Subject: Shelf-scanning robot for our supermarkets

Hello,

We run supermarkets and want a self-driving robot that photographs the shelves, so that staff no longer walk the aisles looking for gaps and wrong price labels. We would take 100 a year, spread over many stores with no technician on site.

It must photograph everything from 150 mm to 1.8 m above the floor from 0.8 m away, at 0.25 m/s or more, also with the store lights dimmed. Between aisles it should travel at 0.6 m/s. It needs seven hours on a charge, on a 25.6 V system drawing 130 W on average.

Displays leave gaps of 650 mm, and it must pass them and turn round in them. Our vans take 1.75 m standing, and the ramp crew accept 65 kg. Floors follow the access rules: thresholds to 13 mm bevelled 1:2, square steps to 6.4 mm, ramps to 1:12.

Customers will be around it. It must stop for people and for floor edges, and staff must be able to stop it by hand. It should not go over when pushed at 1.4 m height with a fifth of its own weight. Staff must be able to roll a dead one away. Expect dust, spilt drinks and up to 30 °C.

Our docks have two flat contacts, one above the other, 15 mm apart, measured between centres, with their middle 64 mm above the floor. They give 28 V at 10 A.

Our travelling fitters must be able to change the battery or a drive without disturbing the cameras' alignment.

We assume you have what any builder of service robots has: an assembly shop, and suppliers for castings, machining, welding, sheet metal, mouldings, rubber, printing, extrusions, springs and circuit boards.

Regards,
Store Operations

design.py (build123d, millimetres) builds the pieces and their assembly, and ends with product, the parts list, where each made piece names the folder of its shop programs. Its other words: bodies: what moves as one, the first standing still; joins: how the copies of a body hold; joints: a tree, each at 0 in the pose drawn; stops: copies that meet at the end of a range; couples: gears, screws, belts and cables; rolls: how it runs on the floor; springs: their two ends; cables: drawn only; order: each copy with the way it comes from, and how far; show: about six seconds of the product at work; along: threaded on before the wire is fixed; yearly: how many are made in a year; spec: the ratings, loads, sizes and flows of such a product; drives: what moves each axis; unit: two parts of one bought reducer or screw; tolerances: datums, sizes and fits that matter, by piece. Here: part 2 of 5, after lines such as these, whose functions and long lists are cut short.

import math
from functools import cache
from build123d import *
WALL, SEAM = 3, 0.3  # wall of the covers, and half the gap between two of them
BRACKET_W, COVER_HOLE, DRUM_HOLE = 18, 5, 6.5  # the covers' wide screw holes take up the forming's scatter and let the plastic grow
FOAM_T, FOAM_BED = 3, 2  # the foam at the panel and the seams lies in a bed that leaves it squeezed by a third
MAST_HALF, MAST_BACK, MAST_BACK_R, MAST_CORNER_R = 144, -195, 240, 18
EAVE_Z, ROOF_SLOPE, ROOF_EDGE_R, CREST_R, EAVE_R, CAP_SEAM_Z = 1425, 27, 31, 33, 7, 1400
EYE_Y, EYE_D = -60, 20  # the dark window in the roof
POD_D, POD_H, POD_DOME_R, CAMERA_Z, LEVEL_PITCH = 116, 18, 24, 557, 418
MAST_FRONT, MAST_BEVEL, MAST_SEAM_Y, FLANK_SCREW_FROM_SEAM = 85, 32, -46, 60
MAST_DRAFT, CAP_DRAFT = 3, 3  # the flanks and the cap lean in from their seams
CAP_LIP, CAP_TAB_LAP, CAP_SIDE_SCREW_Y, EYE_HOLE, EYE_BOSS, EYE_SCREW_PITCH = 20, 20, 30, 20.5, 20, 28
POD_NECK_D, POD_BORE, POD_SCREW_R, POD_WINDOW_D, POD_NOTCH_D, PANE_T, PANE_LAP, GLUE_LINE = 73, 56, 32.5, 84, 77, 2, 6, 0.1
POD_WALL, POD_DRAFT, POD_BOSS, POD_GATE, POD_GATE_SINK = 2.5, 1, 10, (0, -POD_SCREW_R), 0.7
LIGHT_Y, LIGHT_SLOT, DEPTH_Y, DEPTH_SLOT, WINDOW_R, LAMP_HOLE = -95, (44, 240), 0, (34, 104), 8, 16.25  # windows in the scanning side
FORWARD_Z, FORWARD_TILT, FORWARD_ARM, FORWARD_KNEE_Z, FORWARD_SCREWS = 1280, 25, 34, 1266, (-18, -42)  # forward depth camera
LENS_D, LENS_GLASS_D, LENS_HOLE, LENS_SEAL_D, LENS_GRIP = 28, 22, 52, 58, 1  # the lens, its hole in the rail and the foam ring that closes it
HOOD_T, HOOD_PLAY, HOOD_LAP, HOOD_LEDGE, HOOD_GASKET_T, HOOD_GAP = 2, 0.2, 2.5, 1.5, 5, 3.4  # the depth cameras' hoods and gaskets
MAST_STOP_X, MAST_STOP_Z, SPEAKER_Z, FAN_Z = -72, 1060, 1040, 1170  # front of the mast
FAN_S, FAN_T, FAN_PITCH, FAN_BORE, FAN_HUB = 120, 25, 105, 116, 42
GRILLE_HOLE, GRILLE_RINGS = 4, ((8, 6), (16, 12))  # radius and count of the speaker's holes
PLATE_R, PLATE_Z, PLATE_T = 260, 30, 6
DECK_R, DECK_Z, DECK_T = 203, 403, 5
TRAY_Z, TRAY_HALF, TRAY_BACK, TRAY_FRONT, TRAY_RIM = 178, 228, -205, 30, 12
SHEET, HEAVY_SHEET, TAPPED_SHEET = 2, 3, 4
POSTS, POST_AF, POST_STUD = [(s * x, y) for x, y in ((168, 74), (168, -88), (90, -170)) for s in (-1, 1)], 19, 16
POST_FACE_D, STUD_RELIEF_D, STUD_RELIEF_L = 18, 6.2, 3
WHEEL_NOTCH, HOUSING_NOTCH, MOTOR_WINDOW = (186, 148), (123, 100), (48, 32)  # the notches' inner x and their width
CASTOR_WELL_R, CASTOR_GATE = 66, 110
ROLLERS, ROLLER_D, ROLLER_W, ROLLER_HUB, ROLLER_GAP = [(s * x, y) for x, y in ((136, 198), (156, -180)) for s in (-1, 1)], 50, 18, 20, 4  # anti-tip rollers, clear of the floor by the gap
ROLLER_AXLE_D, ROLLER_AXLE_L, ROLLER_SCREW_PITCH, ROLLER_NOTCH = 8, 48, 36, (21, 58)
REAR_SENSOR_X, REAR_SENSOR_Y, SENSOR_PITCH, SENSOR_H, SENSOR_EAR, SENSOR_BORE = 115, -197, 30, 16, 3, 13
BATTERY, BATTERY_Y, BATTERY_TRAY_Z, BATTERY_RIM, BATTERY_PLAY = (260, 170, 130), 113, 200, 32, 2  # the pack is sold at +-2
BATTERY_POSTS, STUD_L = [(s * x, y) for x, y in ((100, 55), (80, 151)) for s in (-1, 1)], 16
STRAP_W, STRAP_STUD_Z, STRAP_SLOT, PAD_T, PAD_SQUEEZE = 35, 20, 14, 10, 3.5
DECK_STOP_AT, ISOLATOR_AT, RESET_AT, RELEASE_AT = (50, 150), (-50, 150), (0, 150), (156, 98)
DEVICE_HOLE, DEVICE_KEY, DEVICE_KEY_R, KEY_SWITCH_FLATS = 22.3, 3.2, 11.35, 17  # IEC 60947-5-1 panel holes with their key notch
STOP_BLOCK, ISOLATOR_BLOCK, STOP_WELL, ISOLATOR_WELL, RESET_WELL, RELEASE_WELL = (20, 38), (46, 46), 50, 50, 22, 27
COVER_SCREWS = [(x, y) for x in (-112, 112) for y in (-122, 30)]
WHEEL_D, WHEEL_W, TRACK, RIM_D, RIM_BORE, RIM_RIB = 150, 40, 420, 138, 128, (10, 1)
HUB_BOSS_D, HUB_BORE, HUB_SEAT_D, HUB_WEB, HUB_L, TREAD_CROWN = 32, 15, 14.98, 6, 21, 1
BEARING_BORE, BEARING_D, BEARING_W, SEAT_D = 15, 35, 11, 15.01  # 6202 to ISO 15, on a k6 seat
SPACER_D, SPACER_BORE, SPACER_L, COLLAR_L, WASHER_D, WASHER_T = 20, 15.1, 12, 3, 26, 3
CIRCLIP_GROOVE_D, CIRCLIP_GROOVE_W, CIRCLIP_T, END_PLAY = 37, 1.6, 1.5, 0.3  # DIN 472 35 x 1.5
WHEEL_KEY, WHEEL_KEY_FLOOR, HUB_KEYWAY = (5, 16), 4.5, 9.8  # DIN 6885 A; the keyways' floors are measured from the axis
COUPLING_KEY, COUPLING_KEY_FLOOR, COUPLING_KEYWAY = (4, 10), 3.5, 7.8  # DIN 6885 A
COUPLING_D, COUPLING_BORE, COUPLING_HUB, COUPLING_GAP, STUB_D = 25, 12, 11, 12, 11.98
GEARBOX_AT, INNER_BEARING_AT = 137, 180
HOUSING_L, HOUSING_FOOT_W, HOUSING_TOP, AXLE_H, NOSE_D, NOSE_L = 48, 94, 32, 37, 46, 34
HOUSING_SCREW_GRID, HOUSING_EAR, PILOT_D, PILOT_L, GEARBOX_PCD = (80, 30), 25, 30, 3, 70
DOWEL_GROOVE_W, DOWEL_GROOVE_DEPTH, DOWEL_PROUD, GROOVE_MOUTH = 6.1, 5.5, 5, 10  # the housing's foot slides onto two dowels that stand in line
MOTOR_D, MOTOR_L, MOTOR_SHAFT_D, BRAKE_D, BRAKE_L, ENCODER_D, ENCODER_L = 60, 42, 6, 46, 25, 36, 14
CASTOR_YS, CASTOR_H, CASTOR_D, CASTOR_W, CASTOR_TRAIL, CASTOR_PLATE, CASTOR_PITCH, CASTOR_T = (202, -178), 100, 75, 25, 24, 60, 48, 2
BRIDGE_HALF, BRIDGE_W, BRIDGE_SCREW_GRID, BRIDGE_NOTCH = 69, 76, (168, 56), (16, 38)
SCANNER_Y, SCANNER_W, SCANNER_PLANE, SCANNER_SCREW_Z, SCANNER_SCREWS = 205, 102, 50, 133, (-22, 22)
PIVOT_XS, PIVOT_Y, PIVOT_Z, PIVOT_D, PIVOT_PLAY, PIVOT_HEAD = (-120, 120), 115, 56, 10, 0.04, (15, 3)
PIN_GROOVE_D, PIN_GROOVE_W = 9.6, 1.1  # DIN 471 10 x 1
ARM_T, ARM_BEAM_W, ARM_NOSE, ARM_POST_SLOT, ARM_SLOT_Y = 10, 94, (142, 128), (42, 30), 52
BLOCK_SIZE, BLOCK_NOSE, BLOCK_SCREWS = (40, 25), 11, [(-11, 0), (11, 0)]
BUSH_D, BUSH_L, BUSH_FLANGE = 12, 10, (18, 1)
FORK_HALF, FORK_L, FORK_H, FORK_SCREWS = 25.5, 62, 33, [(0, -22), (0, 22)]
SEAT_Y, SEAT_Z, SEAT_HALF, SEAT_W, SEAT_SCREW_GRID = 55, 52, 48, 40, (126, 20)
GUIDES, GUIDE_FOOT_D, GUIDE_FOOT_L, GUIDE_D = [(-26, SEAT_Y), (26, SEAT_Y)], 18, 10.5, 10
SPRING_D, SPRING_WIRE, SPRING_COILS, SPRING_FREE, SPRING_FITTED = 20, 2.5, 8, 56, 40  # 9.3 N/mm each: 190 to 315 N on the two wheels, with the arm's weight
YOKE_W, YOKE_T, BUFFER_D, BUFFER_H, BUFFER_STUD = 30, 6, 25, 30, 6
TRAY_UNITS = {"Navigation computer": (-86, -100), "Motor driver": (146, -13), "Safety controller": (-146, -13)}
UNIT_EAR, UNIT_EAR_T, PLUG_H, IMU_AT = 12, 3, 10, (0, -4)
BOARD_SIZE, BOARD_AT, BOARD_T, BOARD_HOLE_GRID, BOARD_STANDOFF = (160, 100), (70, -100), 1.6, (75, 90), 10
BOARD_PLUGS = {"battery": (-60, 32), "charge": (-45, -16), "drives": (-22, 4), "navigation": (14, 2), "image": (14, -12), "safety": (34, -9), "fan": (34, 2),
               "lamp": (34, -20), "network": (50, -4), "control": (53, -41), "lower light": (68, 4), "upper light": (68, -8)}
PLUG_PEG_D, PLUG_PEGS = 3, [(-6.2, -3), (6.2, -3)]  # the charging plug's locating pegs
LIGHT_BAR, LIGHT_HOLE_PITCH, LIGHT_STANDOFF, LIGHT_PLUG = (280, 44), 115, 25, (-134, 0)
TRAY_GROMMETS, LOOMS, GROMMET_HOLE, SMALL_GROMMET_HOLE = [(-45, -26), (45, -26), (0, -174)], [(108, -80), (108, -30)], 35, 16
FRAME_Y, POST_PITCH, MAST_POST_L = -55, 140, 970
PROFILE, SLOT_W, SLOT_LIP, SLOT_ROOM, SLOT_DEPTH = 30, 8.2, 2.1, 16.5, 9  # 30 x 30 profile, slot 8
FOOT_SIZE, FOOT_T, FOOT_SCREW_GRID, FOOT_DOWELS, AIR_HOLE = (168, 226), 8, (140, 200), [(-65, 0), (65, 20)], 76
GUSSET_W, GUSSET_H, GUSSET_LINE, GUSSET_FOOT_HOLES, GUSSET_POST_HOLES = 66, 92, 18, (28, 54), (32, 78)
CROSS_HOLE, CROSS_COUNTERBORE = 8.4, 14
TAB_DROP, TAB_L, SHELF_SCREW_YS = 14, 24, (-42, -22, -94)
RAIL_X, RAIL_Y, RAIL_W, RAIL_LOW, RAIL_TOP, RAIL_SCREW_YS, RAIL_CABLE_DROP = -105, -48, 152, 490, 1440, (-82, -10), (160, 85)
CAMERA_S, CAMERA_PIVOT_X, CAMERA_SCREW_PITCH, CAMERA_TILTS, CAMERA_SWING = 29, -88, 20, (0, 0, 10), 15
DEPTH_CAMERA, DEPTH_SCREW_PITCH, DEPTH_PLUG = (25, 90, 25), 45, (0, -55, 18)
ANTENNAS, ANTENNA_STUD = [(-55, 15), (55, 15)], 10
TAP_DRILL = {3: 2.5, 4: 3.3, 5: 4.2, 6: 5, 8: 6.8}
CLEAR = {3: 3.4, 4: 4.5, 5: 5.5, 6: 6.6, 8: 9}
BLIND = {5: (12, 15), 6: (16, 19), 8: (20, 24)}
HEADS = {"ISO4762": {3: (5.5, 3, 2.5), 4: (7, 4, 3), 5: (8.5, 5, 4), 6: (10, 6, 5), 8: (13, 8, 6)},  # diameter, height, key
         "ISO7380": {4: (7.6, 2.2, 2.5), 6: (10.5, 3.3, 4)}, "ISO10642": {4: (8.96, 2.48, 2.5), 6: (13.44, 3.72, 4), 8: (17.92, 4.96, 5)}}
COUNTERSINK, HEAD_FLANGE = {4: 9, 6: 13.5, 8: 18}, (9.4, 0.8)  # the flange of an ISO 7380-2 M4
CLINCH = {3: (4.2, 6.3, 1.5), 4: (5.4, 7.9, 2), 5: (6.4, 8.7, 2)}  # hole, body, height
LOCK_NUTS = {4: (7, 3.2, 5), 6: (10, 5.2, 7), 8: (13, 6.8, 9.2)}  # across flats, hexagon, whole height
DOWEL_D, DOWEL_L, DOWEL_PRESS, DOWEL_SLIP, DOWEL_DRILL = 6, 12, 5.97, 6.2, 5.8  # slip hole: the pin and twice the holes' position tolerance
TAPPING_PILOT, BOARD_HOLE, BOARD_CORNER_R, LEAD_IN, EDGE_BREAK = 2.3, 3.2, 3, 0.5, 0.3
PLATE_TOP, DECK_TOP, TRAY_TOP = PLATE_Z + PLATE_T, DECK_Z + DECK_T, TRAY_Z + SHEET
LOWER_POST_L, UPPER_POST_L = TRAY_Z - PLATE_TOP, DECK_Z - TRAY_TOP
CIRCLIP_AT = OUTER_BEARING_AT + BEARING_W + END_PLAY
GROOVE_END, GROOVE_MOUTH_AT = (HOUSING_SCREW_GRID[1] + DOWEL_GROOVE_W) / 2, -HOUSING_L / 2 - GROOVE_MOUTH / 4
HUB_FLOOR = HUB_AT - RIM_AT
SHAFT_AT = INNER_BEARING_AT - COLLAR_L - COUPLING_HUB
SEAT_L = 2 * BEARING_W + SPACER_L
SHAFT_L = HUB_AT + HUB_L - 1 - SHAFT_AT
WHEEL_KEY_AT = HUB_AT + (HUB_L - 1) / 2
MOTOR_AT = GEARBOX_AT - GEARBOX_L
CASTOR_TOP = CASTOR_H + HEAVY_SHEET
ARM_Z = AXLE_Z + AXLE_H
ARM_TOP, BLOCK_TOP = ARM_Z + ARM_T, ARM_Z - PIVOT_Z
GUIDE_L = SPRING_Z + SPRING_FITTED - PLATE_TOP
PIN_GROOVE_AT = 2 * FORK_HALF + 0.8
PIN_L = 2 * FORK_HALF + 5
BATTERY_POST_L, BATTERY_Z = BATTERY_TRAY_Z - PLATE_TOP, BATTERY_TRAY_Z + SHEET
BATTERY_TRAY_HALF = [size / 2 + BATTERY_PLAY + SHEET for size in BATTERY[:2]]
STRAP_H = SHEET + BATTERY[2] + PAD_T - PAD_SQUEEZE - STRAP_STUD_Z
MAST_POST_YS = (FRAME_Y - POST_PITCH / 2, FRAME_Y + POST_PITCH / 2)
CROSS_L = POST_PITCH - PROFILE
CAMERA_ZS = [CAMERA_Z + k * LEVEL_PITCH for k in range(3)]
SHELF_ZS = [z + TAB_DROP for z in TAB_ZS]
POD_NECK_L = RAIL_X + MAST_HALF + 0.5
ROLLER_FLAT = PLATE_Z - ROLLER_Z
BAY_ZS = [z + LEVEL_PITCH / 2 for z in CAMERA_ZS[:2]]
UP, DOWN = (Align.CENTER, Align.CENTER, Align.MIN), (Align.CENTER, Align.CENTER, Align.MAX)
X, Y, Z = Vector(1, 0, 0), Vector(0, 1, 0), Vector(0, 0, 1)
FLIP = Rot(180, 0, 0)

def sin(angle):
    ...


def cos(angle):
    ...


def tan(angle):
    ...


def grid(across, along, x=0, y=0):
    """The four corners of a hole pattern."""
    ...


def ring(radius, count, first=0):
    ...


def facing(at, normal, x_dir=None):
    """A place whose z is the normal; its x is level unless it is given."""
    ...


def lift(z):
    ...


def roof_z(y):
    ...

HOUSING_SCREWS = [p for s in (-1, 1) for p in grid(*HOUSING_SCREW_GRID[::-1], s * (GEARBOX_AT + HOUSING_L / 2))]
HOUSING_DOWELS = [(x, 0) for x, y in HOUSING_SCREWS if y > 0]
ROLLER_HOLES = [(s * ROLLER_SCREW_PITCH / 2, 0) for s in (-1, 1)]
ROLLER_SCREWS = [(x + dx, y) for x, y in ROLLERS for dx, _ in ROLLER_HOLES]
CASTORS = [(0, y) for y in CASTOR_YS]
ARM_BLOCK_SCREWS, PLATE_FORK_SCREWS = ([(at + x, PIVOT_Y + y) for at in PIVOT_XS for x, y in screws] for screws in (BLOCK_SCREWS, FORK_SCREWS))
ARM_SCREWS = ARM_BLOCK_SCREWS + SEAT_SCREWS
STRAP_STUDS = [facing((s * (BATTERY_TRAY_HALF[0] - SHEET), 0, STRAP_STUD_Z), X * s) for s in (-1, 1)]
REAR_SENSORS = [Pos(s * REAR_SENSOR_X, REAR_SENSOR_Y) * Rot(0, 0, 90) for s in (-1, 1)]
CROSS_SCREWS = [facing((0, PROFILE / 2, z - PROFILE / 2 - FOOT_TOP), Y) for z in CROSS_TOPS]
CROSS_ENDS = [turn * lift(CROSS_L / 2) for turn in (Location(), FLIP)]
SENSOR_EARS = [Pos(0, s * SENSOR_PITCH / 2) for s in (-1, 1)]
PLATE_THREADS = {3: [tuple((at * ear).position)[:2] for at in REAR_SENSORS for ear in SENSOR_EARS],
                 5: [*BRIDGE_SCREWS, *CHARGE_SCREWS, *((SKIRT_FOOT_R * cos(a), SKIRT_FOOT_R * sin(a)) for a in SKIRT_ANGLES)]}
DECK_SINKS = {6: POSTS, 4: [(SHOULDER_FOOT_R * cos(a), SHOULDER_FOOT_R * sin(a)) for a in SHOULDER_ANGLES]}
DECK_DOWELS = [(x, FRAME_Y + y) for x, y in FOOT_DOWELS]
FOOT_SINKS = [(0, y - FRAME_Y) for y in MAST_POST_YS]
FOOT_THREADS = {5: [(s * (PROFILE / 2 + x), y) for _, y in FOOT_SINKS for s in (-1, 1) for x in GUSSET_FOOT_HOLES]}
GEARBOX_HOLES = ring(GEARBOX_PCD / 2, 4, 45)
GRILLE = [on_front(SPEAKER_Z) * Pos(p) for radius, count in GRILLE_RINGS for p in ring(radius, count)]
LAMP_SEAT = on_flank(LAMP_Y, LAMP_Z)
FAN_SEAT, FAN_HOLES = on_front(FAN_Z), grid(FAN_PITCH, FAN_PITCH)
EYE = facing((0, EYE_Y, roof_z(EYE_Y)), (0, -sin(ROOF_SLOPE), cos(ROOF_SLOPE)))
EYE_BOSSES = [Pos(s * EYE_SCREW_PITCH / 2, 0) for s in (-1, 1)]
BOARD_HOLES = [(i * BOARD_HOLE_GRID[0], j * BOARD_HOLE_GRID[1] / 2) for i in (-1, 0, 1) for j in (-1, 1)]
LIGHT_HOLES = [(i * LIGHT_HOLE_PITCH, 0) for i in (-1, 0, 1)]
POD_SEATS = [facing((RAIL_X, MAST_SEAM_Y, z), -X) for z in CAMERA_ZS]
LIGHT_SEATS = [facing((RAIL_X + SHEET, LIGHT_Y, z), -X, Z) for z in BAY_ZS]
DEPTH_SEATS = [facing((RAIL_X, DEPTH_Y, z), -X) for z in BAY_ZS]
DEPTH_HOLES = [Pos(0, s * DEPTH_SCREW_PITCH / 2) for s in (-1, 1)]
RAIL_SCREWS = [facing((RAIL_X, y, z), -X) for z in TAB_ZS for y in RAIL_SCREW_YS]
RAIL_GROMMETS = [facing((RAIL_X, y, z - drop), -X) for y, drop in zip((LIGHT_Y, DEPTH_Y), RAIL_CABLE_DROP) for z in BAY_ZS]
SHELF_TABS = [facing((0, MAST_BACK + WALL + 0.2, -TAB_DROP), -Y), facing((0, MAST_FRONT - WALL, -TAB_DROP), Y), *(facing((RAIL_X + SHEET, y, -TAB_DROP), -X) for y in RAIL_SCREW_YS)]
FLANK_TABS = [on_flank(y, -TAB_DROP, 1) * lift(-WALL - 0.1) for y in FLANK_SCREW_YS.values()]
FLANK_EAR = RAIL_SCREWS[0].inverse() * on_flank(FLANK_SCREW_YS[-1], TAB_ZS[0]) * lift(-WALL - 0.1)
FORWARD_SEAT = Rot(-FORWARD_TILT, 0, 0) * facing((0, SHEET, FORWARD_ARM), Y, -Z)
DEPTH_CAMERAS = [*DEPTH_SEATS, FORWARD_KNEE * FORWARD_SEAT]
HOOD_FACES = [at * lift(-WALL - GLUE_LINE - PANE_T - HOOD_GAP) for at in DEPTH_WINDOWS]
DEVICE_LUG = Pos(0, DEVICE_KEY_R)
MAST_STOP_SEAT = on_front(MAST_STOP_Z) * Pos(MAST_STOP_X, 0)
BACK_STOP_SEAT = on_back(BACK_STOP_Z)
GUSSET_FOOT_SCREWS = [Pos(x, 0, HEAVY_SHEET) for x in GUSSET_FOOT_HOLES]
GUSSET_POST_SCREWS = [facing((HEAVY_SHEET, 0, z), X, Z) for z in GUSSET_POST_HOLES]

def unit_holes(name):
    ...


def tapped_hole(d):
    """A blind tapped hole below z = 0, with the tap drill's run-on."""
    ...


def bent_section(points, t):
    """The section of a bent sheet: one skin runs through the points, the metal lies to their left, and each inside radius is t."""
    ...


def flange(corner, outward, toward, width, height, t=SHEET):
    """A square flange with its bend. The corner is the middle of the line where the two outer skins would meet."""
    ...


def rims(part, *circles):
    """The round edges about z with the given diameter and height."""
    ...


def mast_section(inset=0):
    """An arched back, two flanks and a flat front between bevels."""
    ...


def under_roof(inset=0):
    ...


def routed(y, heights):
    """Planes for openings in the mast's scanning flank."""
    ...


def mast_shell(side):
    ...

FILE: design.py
def make_rear_mast_shell():
    with BuildPart() as shell:
        add(mast_shell(-1))
        with BuildSketch(*routed(LIGHT_Y, BAY_ZS)):
            RectangleRounded(*LIGHT_SLOT, WINDOW_R)
        extrude(amount=4 * WALL, both=True, mode=Mode.SUBTRACT)
        for at, d in ((BACK_STOP_SEAT, DEVICE_HOLE), (BACK_STOP_SEAT * DEVICE_LUG, DEVICE_KEY)):
            with Locations(at):
                Hole(d / 2, 2 * WALL)
    return shell.part


def make_front_mast_shell():
    with BuildPart() as shell:
        add(mast_shell(1))
        with BuildSketch(*routed(DEPTH_Y, BAY_ZS)):
            RectangleRounded(*DEPTH_SLOT, WINDOW_R)
        extrude(amount=4 * WALL, both=True, mode=Mode.SUBTRACT)
        with BuildSketch(Plane.XZ):
            with Locations((0, FORWARD_Z)):
                RectangleRounded(*DEPTH_SLOT[::-1], WINDOW_R)
            with Locations((0, FAN_Z)):
                Circle(FAN_BORE / 2)
        extrude(amount=-2 * MAST_FRONT, mode=Mode.SUBTRACT)
        for places, d in (([MAST_STOP_SEAT], DEVICE_HOLE), ([MAST_STOP_SEAT * DEVICE_LUG], DEVICE_KEY), ([LAMP_SEAT], LAMP_HOLE), (GRILLE, GRILLE_HOLE),
                          ([FAN_SEAT * Pos(p) for p in FAN_HOLES], COVER_HOLE)):
            with Locations(*places):
                Hole(d / 2, 2 * WALL)
    return shell.part


def cap_body(inset=0):
    """The cap as a solid, less the inset all round."""
    low = CAP_SEAM_Z + 2 * SEAM
    with BuildPart() as body:  # the skirt leans in from the seam
        extrude(lift(low) * mast_section(inset), amount=roof_z(MAST_FRONT) - low, taper=CAP_DRAFT)
        skirt = body.part
        add(under_roof(inset), mode=Mode.INTERSECT)
        fillet(new_edges(skirt, under_roof(inset), combined=body.part), EAVE_R - inset)
    return body.part


def make_cap():
    with BuildPart() as cap:
        add(cap_body())
        add(cap_body(WALL), mode=Mode.SUBTRACT)
        with Locations(EYE):
            Hole(EYE_HOLE / 2, 2 * WALL)
        with Locations(facing((-MAST_HALF, MAST_SEAM_Y, CAMERA_ZS[-1]), -X)):
            Hole(POD_NOTCH_D / 2, 4 * WALL)
    return cap.part


@cache
def make_cap_tab():
    """It is bonded into the cap's skirt. The origin is its screw hole on the outer face, and y is up."""
    knee = CAP_LIP / 2
    with BuildPart() as tab:
        with BuildSketch(Plane.YZ):
            add(bent_section([(knee + CAP_TAB_LAP, -CAP_TAB_LAP * tan(CAP_DRAFT)), (knee, 0), (-knee, 0)], SHEET))
        extrude(amount=BRACKET_W / 2, both=True)
        Hole(CLINCH[4][0] / 2)
    return tab.part


def make_camera_holder():
    """It is bonded under the roof, whose outside is z = 0; its spigot carries the window."""
    under = WALL + GLUE_LINE
    with BuildPart() as holder:
        with BuildSketch(Plane.XY.offset(-under)):
            RectangleRounded(EYE_SCREW_PITCH + 14, EYE_D + 8, 5)
        extrude(amount=-PANE_T)
        with Locations(lift(-PANE_T)):
            Cylinder(EYE_D / 2, PANE_T, align=DOWN)
        Hole(EYE_D / 2 - 2.5)
        with Locations(*[at * lift(-EYE_BOSS) for at in EYE_BOSSES]):
            Cylinder(3.5, EYE_BOSS - under, align=UP)
            Hole(TAPPING_PILOT / 2, 10)
    return holder.part


@cache
def make_camera_pod():
    """A dark hood: its neck stands on the camera rail, and its dome covers the notches in the mast's shells."""
    rim, top, seat, t = POD_NECK_L, POD_NECK_L + POD_H, POD_WINDOW_D / 2 + 0.3, POD_WALL
    foot, ledge = POD_NECK_D / 2, top - PANE_T
    throat = foot + ledge * tan(POD_DRAFT)
    with BuildPart() as pod:
        with BuildSketch(Plane.XZ) as section:
            with BuildLine():
                Polyline((seat + 2, top), (seat, top), (seat, ledge), (throat - t, ledge), (foot - t, t), (POD_BORE / 2, t), (POD_BORE / 2, 0), (foot, 0), (throat, ledge - t), (seat + 2.5, ledge - t))
                RadiusArc((POD_D / 2 - t, rim), (seat + 2.5, ledge - t), t - POD_DOME_R)
                Line((POD_D / 2 - t, rim), (POD_D / 2, rim))
                RadiusArc((POD_D / 2, rim), (seat + 2, top), -POD_DOME_R)
            make_face()
            fillet([section.vertices().sort_by_distance(p)[0] for p in ((foot - t, t, 0), (throat, ledge - t, 0), (seat + 2.5, ledge - t, 0))], 1)
        revolve(axis=Axis.Z)
        with Locations(*ring(POD_SCREW_R, 3, 90)):
            Cone(3.4, 3.1, POD_BOSS, align=UP)
            Hole(TAPPING_PILOT / 2, POD_BOSS - 1.5)
        with Locations(POD_GATE):  # the gate's stub stays under the seat
            Cone(3, 2.5, POD_GATE_SINK, align=UP, mode=Mode.SUBTRACT)
    return pod.part


def round_pane(d):
    with BuildPart() as pane:
        Cylinder(d / 2, PANE_T, align=UP)
    return pane.part


def lapped_pane(opening):
    with BuildPart() as pane:
        with BuildSketch():
            RectangleRounded(opening[0] + 2 * PANE_LAP, opening[1] + 2 * PANE_LAP, WINDOW_R)
        extrude(amount=PANE_T)
    return pane.part


def make_pod_window():
    return round_pane(POD_WINDOW_D)


def make_cap_window():
    return round_pane(EYE_D)


def make_light_window():
    return lapped_pane(LIGHT_SLOT)


def make_depth_window():
    return lapped_pane(DEPTH_SLOT)


# ---- Dust seals of the optics

def lens_seal(tilt):
    """A foam ring that grips a lens and sticks to the back of the rail, which shuts the pod. Its hole follows the camera's tilt; y is up."""
    with BuildPart() as seal:
        Cylinder(LENS_SEAL_D / 2, FOAM_T, align=UP)
        with Locations((0, (CAMERA_PIVOT_X - RAIL_X - SHEET - FOAM_T / 2) * tan(tilt))):
            Hole(LENS_D / 2 - LENS_GRIP)
    return seal.part


def make_lens_seal():
    return lens_seal(CAMERA_TILTS[0])


def make_top_lens_seal():
    return lens_seal(CAMERA_TILTS[-1])


def depth_hood(k):
    """It is bonded on the nose of a depth camera. Its front is z = 0, which lies parallel to the pane and carries the gasket."""
    width, length, depth = DEPTH_CAMERA
    nose = Plane(HOOD_FACES[k].inverse() * DEPTH_CAMERAS[k] * lift(depth))
    with BuildPart() as hood:
        with BuildSketch(nose.offset(-HOOD_LAP)):
            SlotOverall(length + 2 * HOOD_T, width + 2 * HOOD_T, rotation=90)
        extrude(amount=depth)
        split(bisect_by=Plane.XY, keep=Keep.BOTTOM)
        with BuildSketch():
            RectangleRounded(*(size + 2 * PANE_LAP for size in DEPTH_SLOT), WINDOW_R)
        extrude(amount=-HOOD_T)
        for grow, reach in ((-HOOD_LEDGE, depth), (HOOD_PLAY, -depth)):
            with BuildSketch(nose.offset(GLUE_LINE)):
                SlotOverall(length + 2 * grow, width + 2 * grow, rotation=90)
            extrude(amount=reach, mode=Mode.SUBTRACT)
    return hood.part


def make_side_hood():
    return depth_hood(0)


def make_forward_hood():
    return depth_hood(-1)


def make_hood_gasket():
    with BuildPart() as gasket:
        with BuildSketch():
            RectangleRounded(*(size + 2 * PANE_LAP for size in DEPTH_SLOT), WINDOW_R)
            RectangleRounded(*DEPTH_SLOT, WINDOW_R, mode=Mode.SUBTRACT)
        extrude(amount=HOOD_GASKET_T)
    return gasket.part


# ---- Chassis

def make_bottom_plate():
    plain = [(CLEAR[6], POSTS + BATTERY_POSTS + GUIDES + PLATE_FORK_SCREWS), (CLEAR[4], ROLLER_SCREWS), (SENSOR_BORE, REAR_SENSORS), (2 * CASTOR_WELL_R, CASTORS[1:])]
    with BuildPart() as plate:
        with BuildSketch() as outline:
            Circle(PLATE_R)
            for x, width in (WHEEL_NOTCH, HOUSING_NOTCH):
                with Locations((-PLATE_R, 0), (PLATE_R, 0)):
                    Rectangle(2 * (PLATE_R - x), width, mode=Mode.SUBTRACT)
            with Locations(CASTORS[0]):
                Circle(CASTOR_WELL_R, mode=Mode.SUBTRACT)
                Rectangle(CASTOR_GATE, 2 * CASTOR_WELL_R, align=(Align.CENTER, Align.MIN), mode=Mode.SUBTRACT)
            fillet([v for v in outline.vertices() if abs(v.Y - CASTOR_YS[0]) > 1], 5)
            with GridLocations(2 * MOTOR_AT - MOTOR_L, 0, 2, 1):
                RectangleRounded(*MOTOR_WINDOW, 3, mode=Mode.SUBTRACT)
            with Locations(*[(x, y + math.copysign(ROLLER_NOTCH[1] / 2, y)) for x, y in ROLLERS]):
                RectangleRounded(ROLLER_NOTCH[0], 2 * ROLLER_NOTCH[1], 3, mode=Mode.SUBTRACT)
            fillet([v for v in outline.vertices(Select.LAST) if math.hypot(v.X, v.Y) > PLATE_R - 1], 3)
        extrude(amount=PLATE_T)
        for d, places in [*PLATE_THREADS.items(), *plain]:
            with Locations(*places):
                Hole(d / 2)
    return plate.part


def make_roller_axle():
    """It lies along x; its two flats bear on the underside of the bottom plate."""
    with BuildPart() as axle:
        Cylinder(ROLLER_AXLE_D / 2, ROLLER_AXLE_L, rotation=(0, 90, 0))
        with Locations(lift(ROLLER_FLAT)), GridLocations(ROLLER_HUB + ROLLER_AXLE_L, 0, 2, 1):
            Box(ROLLER_AXLE_L, 2 * ROLLER_AXLE_D, ROLLER_AXLE_D, align=UP, mode=Mode.SUBTRACT)
        with Locations(*ROLLER_HOLES):
            Hole(4 / 2)
    return axle.part


def make_deck():
    plain = [(CLEAR[8], grid(*FOOT_SCREW_GRID, 0, FRAME_Y)), (DOWEL_PRESS, DECK_DOWELS), (4, COVER_SCREWS),
             (GROMMET_HOLE, LOOMS), (AIR_HOLE, [(0, FRAME_Y)]), (STOP_WELL, [DECK_STOP_AT]), (RESET_WELL, [RESET_AT]), (RELEASE_WELL, [RELEASE_AT])]
    with BuildPart() as deck:
        Cylinder(DECK_R, DECK_T, align=UP)
        for d, places in plain:
            with Locations(*places):
                Hole(d / 2)
        with BuildSketch(), Locations(ISOLATOR_AT):
            RectangleRounded(ISOLATOR_WELL, ISOLATOR_WELL, 3)
        extrude(amount=DECK_T, mode=Mode.SUBTRACT)
        for d, places in DECK_SINKS.items():
            with Locations(*[(x, y, DECK_T) for x, y in places]):
                CounterSinkHole(CLEAR[d] / 2, COUNTERSINK[d] / 2, counter_sink_angle=90)
    return deck.part


def hexagon_post(length):
    with BuildPart() as post:
        with BuildSketch():
            RegularPolygon(POST_AF / 2, 6, major_radius=False)
        extrude(amount=length)
        with BuildSketch(Plane.XZ):  # the corners are chamfered at both ends
            Polygon((0, 0), (POST_FACE_D / 2, 0), (POST_FACE_D / 2 + 3, 3), (POST_FACE_D / 2 + 3, length - 3), (POST_FACE_D / 2, length), (0, length), align=None)
        revolve(axis=Axis.Z, mode=Mode.INTERSECT)
    return post.part


@cache
def make_lower_post():
    with BuildPart() as post:
        add(hexagon_post(LOWER_POST_L))
        with Locations(lift(LOWER_POST_L)):
            Cylinder(STUD_RELIEF_D / 2, STUD_RELIEF_L, align=UP)
        with Locations(lift(LOWER_POST_L + POST_STUD)):
            Cylinder(8 / 2, POST_STUD - STUD_RELIEF_L, align=DOWN)
        chamfer(rims(post, (8, LOWER_POST_L + POST_STUD)), 1)
        add(FLIP * tapped_hole(6), mode=Mode.SUBTRACT)
    return post.part


@cache
def make_upper_post():
    with BuildPart() as post:
        add(hexagon_post(UPPER_POST_L))
        add(FLIP * tapped_hole(8), mode=Mode.SUBTRACT)
        add(lift(UPPER_POST_L) * tapped_hole(6), mode=Mode.SUBTRACT)
    return post.part


@cache
def make_battery_post():
    with BuildPart() as post:
        add(hexagon_post(BATTERY_POST_L))
        with Locations(FLIP, lift(BATTERY_POST_L)):
            add(tapped_hole(6), mode=Mode.SUBTRACT)
    return post.part


def make_electronics_tray():
    side, back, front = TRAY_HALF - 2 * SHEET, TRAY_BACK + 2 * SHEET, TRAY_FRONT - 2 * SHEET
    notch, arm_y, knee_y, heel_x = BATTERY[0] / 2 + 8, POSTS[0][1] + 14, -110, 150
    right = [(heel_x, back), (side, knee_y), (side, arm_y), (notch, arm_y), (notch, front)]
    holes = [(CLEAR[8], POSTS), (GROMMET_HOLE, TRAY_GROMMETS),
             (CLINCH[5][0], [Pos(at) * Pos(p) for name, at in TRAY_UNITS.items() for p in unit_holes(name)]),
             (CLINCH[3][0], [*(Pos(BOARD_AT) * Pos(p) for p in BOARD_HOLES), *(Pos(IMU_AT) * ear for ear in SENSOR_EARS)])]
    with BuildPart() as tray:
        with BuildSketch():
            Polygon(*right, *[(-x, y) for x, y in right[::-1]], align=None)
            for d, places in holes:
                with Locations(*places):
                    Circle(d / 2, mode=Mode.SUBTRACT)
        extrude(amount=SHEET)
        add(flange((0, TRAY_BACK, 0), -Y, Z, 2 * heel_x - 10, TRAY_RIM))
        add(flange((0, TRAY_FRONT, 0), Y, Z, 2 * notch - 10, TRAY_RIM))
        for s in (-1, 1):
            add(flange((s * TRAY_HALF, (arm_y + knee_y) / 2, 0), X * s, Z, arm_y - knee_y - 10, TRAY_RIM))
    return tray.part


def make_battery_tray():
    """It stands above the scanner; the pack slides in from the front, over the low lip."""
    side, end = BATTERY_TRAY_HALF
    with BuildPart() as tray:
        with BuildSketch():
            Rectangle(2 * side - 4 * SHEET, 2 * end - 4 * SHEET)
            with Locations(*[(x, y - BATTERY_Y) for x, y in BATTERY_POSTS]):
                Circle(6 / 2, mode=Mode.SUBTRACT)
        extrude(amount=SHEET)
        for s, rim in ((-1, BATTERY_RIM), (1, TRAY_RIM)):
            add(flange((0, s * end, 0), Y * s, Z, BATTERY[0] - 10, rim))
            add(flange((s * side, 0, 0), X * s, Z, BATTERY[1] - 10, BATTERY_RIM))
        with Locations(*STRAP_STUDS):
            Hole(6 / 2, 2 * SHEET)
    return tray.part


def make_battery_strap():
    """It is pressed down on its pad and clamped by its slotted legs, whatever the pack's height. The origin lies between the two studs."""
    leg = BATTERY_TRAY_HALF[0]
    with BuildPart() as strap:
        with BuildSketch(Plane.XZ):
            add(bent_section([(-leg, -STRAP_SLOT), (-leg, STRAP_H), (leg, STRAP_H), (leg, -STRAP_SLOT)], SHEET))
        extrude(amount=STRAP_W / 2, both=True)
        with BuildSketch(Plane.YZ), Locations((0, -STRAP_SLOT)):
            SlotCenterToCenter(2 * STRAP_SLOT + 8, CLEAR[6], rotation=90)
        extrude(amount=leg + SHEET, both=True, mode=Mode.SUBTRACT)
        fillet(strap.edges().filter_by(Axis.X).group_by(Axis.Z)[0], 2)
    return strap.part


def make_battery_pad():
    with BuildPart() as pad:
        with BuildSketch():
            RectangleRounded(BATTERY[0] - 30, STRAP_W - 4, 3)
        extrude(amount=PAD_T)
    return pad.part


# ---- Drives: z runs outward along the axle, y is up

def housing_outline():
    with BuildSketch() as outline:
        with Locations((0, (HOUSING_TOP - AXLE_H) / 2)):
            RectangleRounded(HOUSING_FOOT_W, HOUSING_TOP + AXLE_H, 2)
    return outline.sketch


@cache
def make_drive_housing():
    """It slides in along the axle until the end of its groove meets the outer dowel, and is screwed to the swing arm from below."""
    end = HOUSING_L + NOSE_L
    foot = facing((0, -AXLE_H, HOUSING_L / 2), -Y)
    with BuildPart() as housing:
        extrude(housing_outline(), amount=HOUSING_L)
        with Locations((0, HOUSING_EAR - AXLE_H)), GridLocations(3 * HOUSING_TOP, 0, 2, 1):  # rebates, which leave the two ears
            Box(HOUSING_TOP, 2 * HOUSING_TOP, HOUSING_L, align=(Align.CENTER, Align.MIN, Align.MIN), mode=Mode.SUBTRACT)
        Cylinder(NOSE_D / 2, end, align=UP)
        Hole(PILOT_D / 2)
        with Locations(lift(INNER_BEARING_AT - GEARBOX_AT)):
            Cylinder(BEARING_D / 2, end, align=UP, mode=Mode.SUBTRACT)
        with Locations(lift(CIRCLIP_AT - GEARBOX_AT)):
            Cylinder(CIRCLIP_GROOVE_D / 2, CIRCLIP_GROOVE_W, align=UP, mode=Mode.SUBTRACT)
        chamfer(rims(housing, (PILOT_D, 0), (BEARING_D, end), (NOSE_D, end)), LEAD_IN)
        with Locations(*[Pos(p) * FLIP for p in GEARBOX_HOLES]):
            add(tapped_hole(5), mode=Mode.SUBTRACT)
        with Locations(foot), GridLocations(*HOUSING_SCREW_GRID, 2, 2):
            Hole(CLEAR[6] / 2)
        with BuildSketch(Plane(foot)):
            with Locations((0, GROOVE_END - HOUSING_L / 2)):
                SlotOverall(HOUSING_L, DOWEL_GROOVE_W, rotation=90)
            with Locations((0, GROOVE_MOUTH_AT)):
                Circle(GROOVE_MOUTH / 2)
        extrude(amount=-DOWEL_GROOVE_DEPTH, mode=Mode.SUBTRACT)
    return housing.part


def keyway(key, floor, z, run_out=0):
    """The pocket for a parallel key on top of a shaft; a run-out carries it past the shaft's end."""
    width, length = key
    with BuildPart() as pocket:
        with BuildSketch(Plane((0, floor, z + run_out / 2), x_dir=Z, z_dir=Y)):
            SlotOverall(length + abs(run_out), width)
        extrude(amount=width)
    return pocket.part


@cache
def make_wheel_shaft():
    with BuildPart() as shaft:
        Cylinder(STUB_D / 2, COUPLING_HUB, align=UP)
        with Locations(lift(COUPLING_HUB)):
            Cylinder(SPACER_D / 2, COLLAR_L, align=UP)
            Cylinder(SEAT_D / 2, COLLAR_L + SEAT_L, align=UP)
            Cylinder(HUB_SEAT_D / 2, SHAFT_L - COUPLING_HUB, align=UP)
        chamfer(rims(shaft, (STUB_D, 0), (HUB_SEAT_D, SHAFT_L)), LEAD_IN)
        add(keyway(COUPLING_KEY, COUPLING_KEY_FLOOR, COUPLING_KEY[1] / 2, -4), mode=Mode.SUBTRACT)
        add(keyway(WHEEL_KEY, WHEEL_KEY_FLOOR, WHEEL_KEY_AT - SHAFT_AT), mode=Mode.SUBTRACT)
        add(lift(SHAFT_L) * tapped_hole(6), mode=Mode.SUBTRACT)
    return shaft.part


@cache
def make_bearing_spacer():
    with BuildPart() as spacer:
        Cylinder(SPACER_D / 2, SPACER_L, align=UP)
        Hole(SPACER_BORE / 2)
        chamfer(spacer.edges().filter_by(GeomType.CIRCLE), EDGE_BREAK)
    return spacer.part


@cache
def make_wheel_washer():
    """It clamps hub, spacers and inner rings against the shaft's collar."""
    with BuildPart() as washer:
        Cylinder(WASHER_D / 2, WASHER_T, align=UP)
        Hole(CLEAR[6] / 2)
    return washer.part


def rim_outline():
    """The wheel rim's outside as (radius, z), with a low rib that keys the tread."""
    r, (width, height), mid = RIM_D / 2, RIM_RIB, WHEEL_W / 2
    return [(r, 0), (r, mid - width / 2 - 3 * height), (r + height, mid - width / 2), (r + height, mid + width / 2), (r, mid + width / 2 + 3 * height), (r, WHEEL_W)]


@cache
def make_wheel_hub():
    """A dish that reaches back over the housing's nose, so that the load stands over the outer bearing."""
    web, end, bore = HUB_FLOOR + HUB_WEB, HUB_FLOOR + HUB_L, HUB_BORE / 2
    with BuildPart() as hub:
        with BuildSketch(Plane.XZ):
            Polygon((RIM_BORE / 2, 0), *rim_outline(), (RIM_BORE / 2, WHEEL_W), (RIM_BORE / 2 - web + WHEEL_W, web), (HUB_BOSS_D / 2 + 2, web), (HUB_BOSS_D / 2, web + 2),
                    (HUB_BOSS_D / 2, end), (bore, end), (bore, HUB_FLOOR), (RIM_BORE / 2 - 2, HUB_FLOOR), (RIM_BORE / 2, HUB_FLOOR - 2), align=None)
        revolve(axis=Axis.Z)
        chamfer(rims(hub, (HUB_BORE, HUB_FLOOR), (HUB_BOSS_D, end), (RIM_BORE, 0)), LEAD_IN)
        Box(WHEEL_KEY[0], HUB_KEYWAY, end, align=(Align.CENTER, Align.MIN, Align.MIN), mode=Mode.SUBTRACT)
    return hub.part


@cache
def make_tread():
    shoulder = WHEEL_D / 2 - TREAD_CROWN
    with BuildPart() as tread:
        with BuildSketch(Plane.XZ) as section:
            with BuildLine():
                Polyline((shoulder, 0), *rim_outline(), (shoulder, WHEEL_W))
                ThreePointArc((shoulder, 0), (WHEEL_D / 2, WHEEL_W / 2), (shoulder, WHEEL_W))
            make_face()
            fillet(section.vertices().group_by(Axis.X)[-1], 2.5)
        revolve(axis=Axis.Z)
    return tread.part


# ---- Castor mounts

def make_castor_bridge():
    """The same front and rear; the notches in its feet pass the rear posts."""
    toe, leg, top = BRIDGE_SCREW_GRID[0] / 2 + 10, BRIDGE_HALF - HEAVY_SHEET, CASTOR_H - PLATE_TOP
    with BuildPart() as bridge:
        with BuildSketch(Plane.XZ):
            add(bent_section([(-toe, 0), (-leg, 0), (-leg, top), (leg, top), (leg, 0), (toe, 0)], HEAVY_SHEET))
        extrude(amount=BRIDGE_W / 2, both=True)
        with GridLocations(CASTOR_PITCH, CASTOR_PITCH, 2, 2):
            Hole(CLEAR[6] / 2)
        with BuildSketch():
            with GridLocations(*BRIDGE_SCREW_GRID, 2, 2):
                SlotOverall(CLEAR[5] + 2, CLEAR[5])
            with GridLocations(2 * toe, 0, 2, 1):
                RectangleRounded(2 * BRIDGE_NOTCH[0], BRIDGE_NOTCH[1], 3)
        extrude(amount=HEAVY_SHEET, mode=Mode.SUBTRACT)
    return bridge.part


def make_scanner_bracket():
    """The scanner pivots on the rear screws and is levelled in the front slots."""
    half, screw_z = SCANNER_W / 2 + SHEET, SCANNER_SCREW_Z - CASTOR_TOP
    with BuildPart() as bracket:
        with BuildSketch(Plane.XZ):
            add(bent_section([(-half, screw_z + 12), (-half, 0), (half, 0), (half, screw_z + 12)], SHEET))
        extrude(amount=BRIDGE_W / 2, both=True)
        fillet(bracket.edges().filter_by(Axis.X).group_by(Axis.Z)[-1], 6)
        with GridLocations(CASTOR_PITCH, CASTOR_PITCH, 2, 2):
            Hole(CLEAR[6] / 2)
        with BuildSketch(Plane.YZ):
            with Locations((SCANNER_SCREWS[0], screw_z)):
                Circle(CLEAR[5] / 2)
            with Locations((SCANNER_SCREWS[1], screw_z)):
                SlotOverall(CLEAR[5] + 3, CLEAR[5], rotation=90)
        extrude(amount=half, both=True, mode=Mode.SUBTRACT)
    return bracket.part


# ---- Swing arm

def make_swing_arm():
    """One thick plate, stiff in twist, so that both wheels rise together and the mast doesn't roll. The drives hang under it."""
    end, beam = GEARBOX_AT + HOUSING_L, ARM_BEAM_W / 2
    right = [(end, -beam), (end, beam), (ARM_NOSE[0], beam), ARM_NOSE]
    holes = [(CLEAR[6], ARM_SCREWS), (DOWEL_PRESS, HOUSING_DOWELS), (6, HOUSING_SCREWS)]
    with BuildPart() as arm:
        with BuildSketch() as outline:
            Polygon(*right, *[(-x, y) for x, y in right[::-1]], align=None)
            fillet(outline.vertices(), 5)
            with Locations(*[(x, ARM_SLOT_Y) for x, _ in BATTERY_POSTS[:2]]):
                RectangleRounded(*ARM_POST_SLOT, 8, rotation=90, mode=Mode.SUBTRACT)
        extrude(amount=ARM_T)
        for d, places in holes:
            with Locations(*places):
                Hole(d / 2)
    return arm.part


@cache
def make_pivot_block():
    """It hangs under the swing arm; the origin is the middle of its pivot."""
    with BuildPart() as block:
        with Locations(lift(BLOCK_TOP)):
            Box(*BLOCK_SIZE, BLOCK_TOP + BLOCK_NOSE, align=DOWN)
        with Locations(facing((0, 0, 0), X)):
            Hole(BUSH_D / 2)
        chamfer(block.edges().filter_by(GeomType.CIRCLE), LEAD_IN)
        with Locations(*[(x, y, BLOCK_TOP) for x, y in BLOCK_SCREWS]):
            add(tapped_hole(6), mode=Mode.SUBTRACT)
    return block.part


@cache
def make_pivot_fork():
    with BuildPart() as fork:
        with BuildSketch(Plane.XZ):
            add(bent_section([(-FORK_HALF, FORK_H), (-FORK_HALF, 0), (FORK_HALF, 0), (FORK_HALF, FORK_H)], TAPPED_SHEET))
        extrude(amount=FORK_L / 2, both=True)
        fillet(fork.edges().filter_by(Axis.X).group_by(Axis.Z)[-1], 10)
        with Locations(facing((0, 0, PIVOT_Z - PLATE_TOP), X)):
            Hole(PIVOT_D / 2)
        with Locations(*FORK_SCREWS):
            Hole(6 / 2)
    return fork.part


def make_spring_seat():
    """A stirrup under the swing arm. Its floor lies level with the pivots, so it moves straight along the spring guides."""
    toe, top = SEAT_SCREW_GRID[0] / 2 + 9, ARM_Z - SEAT_Z - TAPPED_SHEET
    with BuildPart() as seat:
        with BuildSketch(Plane.XZ):
            add(bent_section([(-toe, top), (-SEAT_HALF, top), (-SEAT_HALF, 0), (SEAT_HALF, 0), (SEAT_HALF, top), (toe, top)], TAPPED_SHEET))
        extrude(amount=SEAT_W / 2, both=True)
        with Locations(*[(x, 0) for x, _ in GUIDES]):
            Hole(GUIDE_D / 2 + 1.5)
        with GridLocations(*SEAT_SCREW_GRID, 2, 2):
            Hole(6 / 2)
    return seat.part


def make_pivot_pin():
    d = PIVOT_D - PIVOT_PLAY
    with BuildPart() as pin:
        Cylinder(PIVOT_HEAD[0] / 2, PIVOT_HEAD[1], align=DOWN)
        Cylinder(d / 2, PIN_L, align=UP)
        chamfer(rims(pin, (d, PIN_L)), LEAD_IN)
        with BuildSketch(Plane.XY.offset(PIN_GROOVE_AT)):
            Circle(PIVOT_D)
            Circle(PIN_GROOVE_D / 2, mode=Mode.SUBTRACT)
        extrude(amount=PIN_GROOVE_W, mode=Mode.SUBTRACT)
    return pin.part


@cache
def make_spring_guide():
    """Its shoulder is the swing arm's lower stop."""
    with BuildPart() as guide:
        Cylinder(GUIDE_FOOT_D / 2, GUIDE_FOOT_L, align=UP)
        Cylinder(GUIDE_D / 2, GUIDE_L, align=UP)
        chamfer(rims(guide, (GUIDE_FOOT_D, 0), (GUIDE_D, GUIDE_L)), LEAD_IN)
        with Locations(FLIP, lift(GUIDE_L)):
            add(tapped_hole(6), mode=Mode.SUBTRACT)
    return guide.part


@cache
def make_arm_spring():
    with BuildPart() as spring:
        Cylinder(SPRING_D / 2, SPRING_FITTED, align=UP)
        Hole(SPRING_D / 2 - SPRING_WIRE)
    return spring.part


def make_spring_yoke():
    """It holds the springs down, and carries the buffer that is the swing arm's upper stop."""
    with BuildPart() as yoke:
        with BuildSketch():
            SlotCenterToCenter(2 * GUIDES[1][0], YOKE_W)
            with GridLocations(2 * GUIDES[1][0], 0, 2, 1):
                Circle(CLEAR[6] / 2, mode=Mode.SUBTRACT)
        extrude(amount=YOKE_T)
        Hole(6 / 2)
    return yoke.part

# ---- Mast frame

def make_mast_foot():
    with BuildPart() as foot:
        with BuildSketch():
            RectangleRounded(*FOOT_SIZE, 14)
        extrude(amount=FOOT_T)
        for d, places in ((CLEAR[8], grid(*FOOT_SCREW_GRID)), (DOWEL_SLIP, FOOT_DOWELS), *FOOT_THREADS.items(), (AIR_HOLE, [(0, 0)])):
            with Locations(*places):
                Hole(d / 2)
        with Locations(*[Pos(p) * FLIP for p in FOOT_SINKS]):
            CounterSinkHole(CLEAR[8] / 2, COUNTERSINK[8] / 2, counter_sink_angle=90)
    return foot.part


@cache
def profile_section():
    face, neck, room = PROFILE / 2, SLOT_W / 2, SLOT_ROOM / 2
    half_slot = [(face + 1, neck), (face - SLOT_LIP, neck), (face - SLOT_LIP, room), (face - SLOT_DEPTH + room - 4, room), (face - SLOT_DEPTH, 4)]
    with BuildSketch() as section:
        RectangleRounded(PROFILE, PROFILE, 2)
        with PolarLocations(0, 4):
            Polygon(*half_slot, *[(x, -y) for x, y in half_slot[::-1]], align=None, mode=Mode.SUBTRACT)
        Circle(TAP_DRILL[8] / 2, mode=Mode.SUBTRACT)
    return section.sketch


@cache
def make_mast_post():
    with BuildPart() as post:
        extrude(profile_section(), amount=MAST_POST_L)
        with Locations(Location(), lift(MAST_POST_L)):
            Hole(8 / 2, BLIND[8][0])
        with Locations(*CROSS_SCREWS):  # these holes set the heights of the cross members, and so of the cameras
            CounterBoreHole(CROSS_HOLE / 2, CROSS_COUNTERBORE / 2, SLOT_DEPTH)
    return post.part


@cache
def make_cross_member():
    with BuildPart() as member:
        extrude(profile_section(), amount=CROSS_L / 2, both=True)
        with Locations(*CROSS_ENDS):
            Hole(8 / 2, BLIND[8][0])
    return member.part


@cache
def make_gusset():
    """The origin is where the post's face meets the foot, in line with the screws."""
    t, start = HEAVY_SHEET, 4 * HEAVY_SHEET
    with BuildPart() as gusset:
        with BuildSketch(Plane.XZ.offset(GUSSET_LINE)):
            Polygon((2 * t, 2 * t), (GUSSET_W, 2 * t), (GUSSET_W, 6 * t), (6 * t, GUSSET_H), (2 * t, GUSSET_H), align=None)
        extrude(amount=-t)
        add(flange(((start + GUSSET_W) / 2, -GUSSET_LINE, 0), -Z, Y, GUSSET_W - start, GUSSET_LINE + 12, t))
        add(flange((0, -GUSSET_LINE, (start + GUSSET_H) / 2), -X, Y, GUSSET_H - start, GUSSET_LINE + 12, t))
        with Locations(*GUSSET_FOOT_SCREWS, *GUSSET_POST_SCREWS):
            Hole(CLEAR[5] / 2 + 0.25, 2 * t)
    return gusset.part


@cache
def make_bulkhead():
    """It lies on a cross member; its tabs carry the camera rail, and the two mast shells by their middles and right flanks."""
    back, front, left = SHELF_TABS[0].position.Y, SHELF_TABS[1].position.Y, SHELF_TABS[2].position.X
    bend, rail_y = 2 * SHEET, sum(RAIL_SCREW_YS) / 2
    right = [tuple((at * Pos(s * (BRACKET_W / 2 + 5), 0, -bend)).position)[:2] for at in FLANK_TABS for s in (-1, 1)]
    with BuildPart() as bulkhead:
        with BuildSketch() as outline:
            Polygon((-20, back + bend), (20, back + bend), *right, (20, front - bend), (-20, front - bend),
                    (left + bend, rail_y + 50), (left + bend, rail_y - 50), align=None)
            fillet(outline.vertices().sort_by(Axis.X)[:-2], 6)
            with Locations(*[(0, y) for y in MAST_POST_YS]):
                RectangleRounded(PROFILE + 2, PROFILE + 2, 2, mode=Mode.SUBTRACT)
            for d, places in ((GROMMET_HOLE, LOOMS), (SMALL_GROMMET_HOLE, ANTENNAS), (CLEAR[5], [(0, y) for y in SHELF_SCREW_YS]), (50, [(52, FRAME_Y)])):
                with Locations(*places):
                    Circle(d / 2, mode=Mode.SUBTRACT)
        extrude(amount=SHEET)
        add(flange((0, back, SHEET), -Y, -Z, BRACKET_W, TAB_L))
        add(flange((0, front, SHEET), Y, -Z, BRACKET_W, TAB_L))
        add(flange((left, rail_y, SHEET), -X, -Z, 88, TAB_L))
        for at in FLANK_TABS:
            add(flange(at.position + Z * (TAB_DROP + SHEET), Plane(at).z_dir, -Z, BRACKET_W, TAB_L))
        with Locations(*SHELF_TABS, *FLANK_TABS):
            Hole(CLINCH[4][0] / 2, 2 * SHEET)
    return bulkhead.part


@cache
def make_flank_bracket():
    """A Z that stands on the camera rail and carries a shell's scanning flank. The origin is under its foot screw."""
    under = Plane(FLANK_EAR * lift(-SHEET))
    knee, tip = (under.origin + under.x_dir * x for x in (-13, BRACKET_W / 2))
    with BuildPart() as bracket:
        with BuildSketch(Plane.XZ):
            add(bent_section([(-BRACKET_W / 2, 0), (knee.X, 0), (knee.X, knee.Z), (tip.X, tip.Z)], SHEET))
        extrude(amount=BRACKET_W / 2, both=True)
        Hole(CLEAR[4] / 2)
        with Locations(FLANK_EAR):
            Hole(CLINCH[4][0] / 2, 2 * SHEET)
    return bracket.part


def make_camera_rail():
    near, far = RAIL_Y - RAIL_W / 2, RAIL_Y + RAIL_W / 2
    holes = [(LENS_HOLE, POD_SEATS), (CLEAR[4] + 0.5, RAIL_SCREWS), (SMALL_GROMMET_HOLE, RAIL_GROMMETS),
             (CLEAR[3], [*(at * Pos(p) for at in POD_SEATS for p in ring(POD_SCREW_R, 3, 90)), *(at * hole for at in DEPTH_SEATS for hole in DEPTH_HOLES)]),
             (CLINCH[3][0], [at * Pos(p) for at in LIGHT_SEATS for p in LIGHT_HOLES])]
    with BuildPart() as rail:
        with BuildSketch(Plane.XY.offset(RAIL_LOW)):
            add(bent_section([(RAIL_X + 16, far), (RAIL_X, far), (RAIL_X, near), (RAIL_X + 16, near)], SHEET))
        extrude(amount=RAIL_TOP - RAIL_LOW)
        for d, places in holes:
            with Locations(*places):
                Hole(d / 2, 2 * SHEET)
    return rail.part


@cache
def make_camera_bracket():
    """The camera pivots on its front screw and is clamped in the curved slot."""
    wall_y, axis_z = MAST_SEAM_Y - CAMERA_S / 2 - SHEET, CAMERA_Z - SHELF_ZS[0] - SHEET
    left = CAMERA_PIVOT_X - 9
    with BuildPart() as bracket:
        with BuildSketch() as base:
            with Locations((left, wall_y + 2 * SHEET)):
                Rectangle(PROFILE / 2 - left, 45, align=Align.MIN)
            fillet(base.vertices().sort_by_distance((left, wall_y, 0))[1:], 4)
            with Locations(*[(0, y) for y in SHELF_SCREW_YS[:2]]):
                Circle(CLEAR[5] / 2, mode=Mode.SUBTRACT)
        extrude(amount=SHEET)
        add(flange((left + CAMERA_SCREW_PITCH, wall_y, 0), -Y, Z, 2 * CAMERA_SCREW_PITCH, axis_z + 14))
        with BuildSketch(Plane.XZ.offset(-wall_y)):
            with Locations((CAMERA_PIVOT_X, axis_z)):
                Circle(CLEAR[3] / 2)
            with BuildLine(mode=Mode.PRIVATE):
                swing = CenterArc((CAMERA_PIVOT_X, axis_z), CAMERA_SCREW_PITCH, -CAMERA_SWING, 2 * CAMERA_SWING)
            SlotArc(swing, CLEAR[3])
        extrude(amount=-SHEET, mode=Mode.SUBTRACT)
    return bracket.part


def make_forward_bracket():
    """The origin is its knee, on the front post; the upper arm leans out, so that the camera looks down."""
    arm = FORWARD_ARM + 12
    with BuildPart() as bracket:
        with BuildSketch(Plane.YZ):
            add(bent_section([(arm * sin(FORWARD_TILT), arm * cos(FORWARD_TILT)), (0, 0), (0, FORWARD_SCREWS[1] - 10)], SHEET))
        extrude(amount=DEPTH_SCREW_PITCH / 2 + 8, both=True)
        with Locations(*[facing((0, 0, z), Y) for z in FORWARD_SCREWS]):
            Hole(CLEAR[5] / 2, 2 * SHEET)
        with Locations(*[FORWARD_SEAT * hole for hole in DEPTH_HOLES]):
            Hole(CLEAR[3] / 2, 2 * SHEET)
    return bracket.part


def make_antenna_plate():
    with BuildPart() as plate:
        with BuildSketch() as outline:
            with Locations((0, FRAME_Y)):
                Rectangle(PROFILE, POST_PITCH + PROFILE)
            with Locations(((ANTENNAS[0][0] + ANTENNAS[1][0]) / 2, MAST_POST_YS[1])):
                Rectangle(ANTENNAS[1][0] - ANTENNAS[0][0] + PROFILE, PROFILE)
            fillet(outline.vertices(), 5)
            for d, places in ((CLEAR[8], [(0, y) for y in MAST_POST_YS]), (ANTENNA_STUD + 0.4, ANTENNAS)):
                with Locations(*places):
                    Circle(d / 2, mode=Mode.SUBTRACT)
        extrude(amount=SHEET)
    return plate.part


# ---- Circuit boards

def bare_board(size, holes):
    with BuildPart() as board:
        with BuildSketch():
            RectangleRounded(*size, BOARD_CORNER_R)
            with Locations(*holes):
                Circle(BOARD_HOLE / 2, mode=Mode.SUBTRACT)
        extrude(amount=BOARD_T)
    return board.part


def make_power_board():
    with BuildPart() as board:
        add(bare_board(BOARD_SIZE, BOARD_HOLES))
        with Locations(BOARD_PLUGS["charge"]), Locations(*PLUG_PEGS):
            Hole(PLUG_PEG_D / 2)
    return board.part


def make_light_bar():
    return bare_board(LIGHT_BAR, LIGHT_HOLES)


# ---- Bought: standard parts

@cache
def screw(spec):
    """A screw by its standard name, such as ISO4762 M6x20."""
    standard, size = spec.split()
    d, length = (float(v) for v in size.lstrip("M").split("x"))
    head_d, head_h, key = (5.5, 2.4, 0) if standard == "TAPPING" else HEADS[standard][d]
    with BuildPart() as part:
        Cylinder(d / 2, length, align=DOWN)
        chamfer(rims(part, (d, -length)), 0.12 * d)
        if standard == "ISO10642":
            Cone(d / 2, head_d / 2, head_h, align=DOWN)
        else:
            Cylinder(head_d / 2, head_h, align=UP)
            fillet(rims(part, (head_d, head_h)), head_h * (0.1 if standard == "ISO4762" else 0.85 if key else 0.6))
        with BuildSketch(Plane.XY.offset(0 if standard == "ISO10642" else head_h)):
            if key:
                RegularPolygon(key / 2, 6, major_radius=False)
            else:
                Rectangle(2.4, 0.7)
                Rectangle(0.7, 2.4)
        extrude(amount=-0.55 * head_h, mode=Mode.SUBTRACT)
    return part.part


def make_drum_screw():
    with BuildPart() as part:
        add(screw("ISO7380 M4x10"))
        Cylinder(HEAD_FLANGE[0] / 2, HEAD_FLANGE[1], align=UP)
    return part.part


def sleeve(bore, *steps):
    """A round part from steps of (diameter, from, to)."""
    with BuildPart() as part:
        for d, low, high in steps:
            with Locations(lift(low)):
                Cylinder(d / 2, high - low, align=UP)
        if bore:
            Hole(bore / 2, 500)
    return part.part


def hexagon_nut(d, across, height):
    with BuildPart() as nut:
        with BuildSketch():
            RegularPolygon(across / 2, 6, major_radius=False)
            Circle(d / 2, mode=Mode.SUBTRACT)
        extrude(amount=height)
    return nut.part


def make_lock_nut(d):
    across, hexagon, height = LOCK_NUTS[d]
    with BuildPart() as nut:
        add(hexagon_nut(d, across, hexagon))
        add(sleeve(d, (0.9 * across, hexagon, height)))
    return nut.part


def make_clinch_nut(d):
    hole, body, height = CLINCH[d]
    return sleeve(d, (hole, -0.9, 0), (body, 0, height))


def make_standoff(length):
    return sleeve(3, (CLINCH[3][0], 0, length))


def make_stud():
    with BuildPart() as stud:
        Cylinder(6 / 2, STUD_L, align=UP)
        chamfer(rims(stud, (6, STUD_L)), 0.6)
    return stud.part
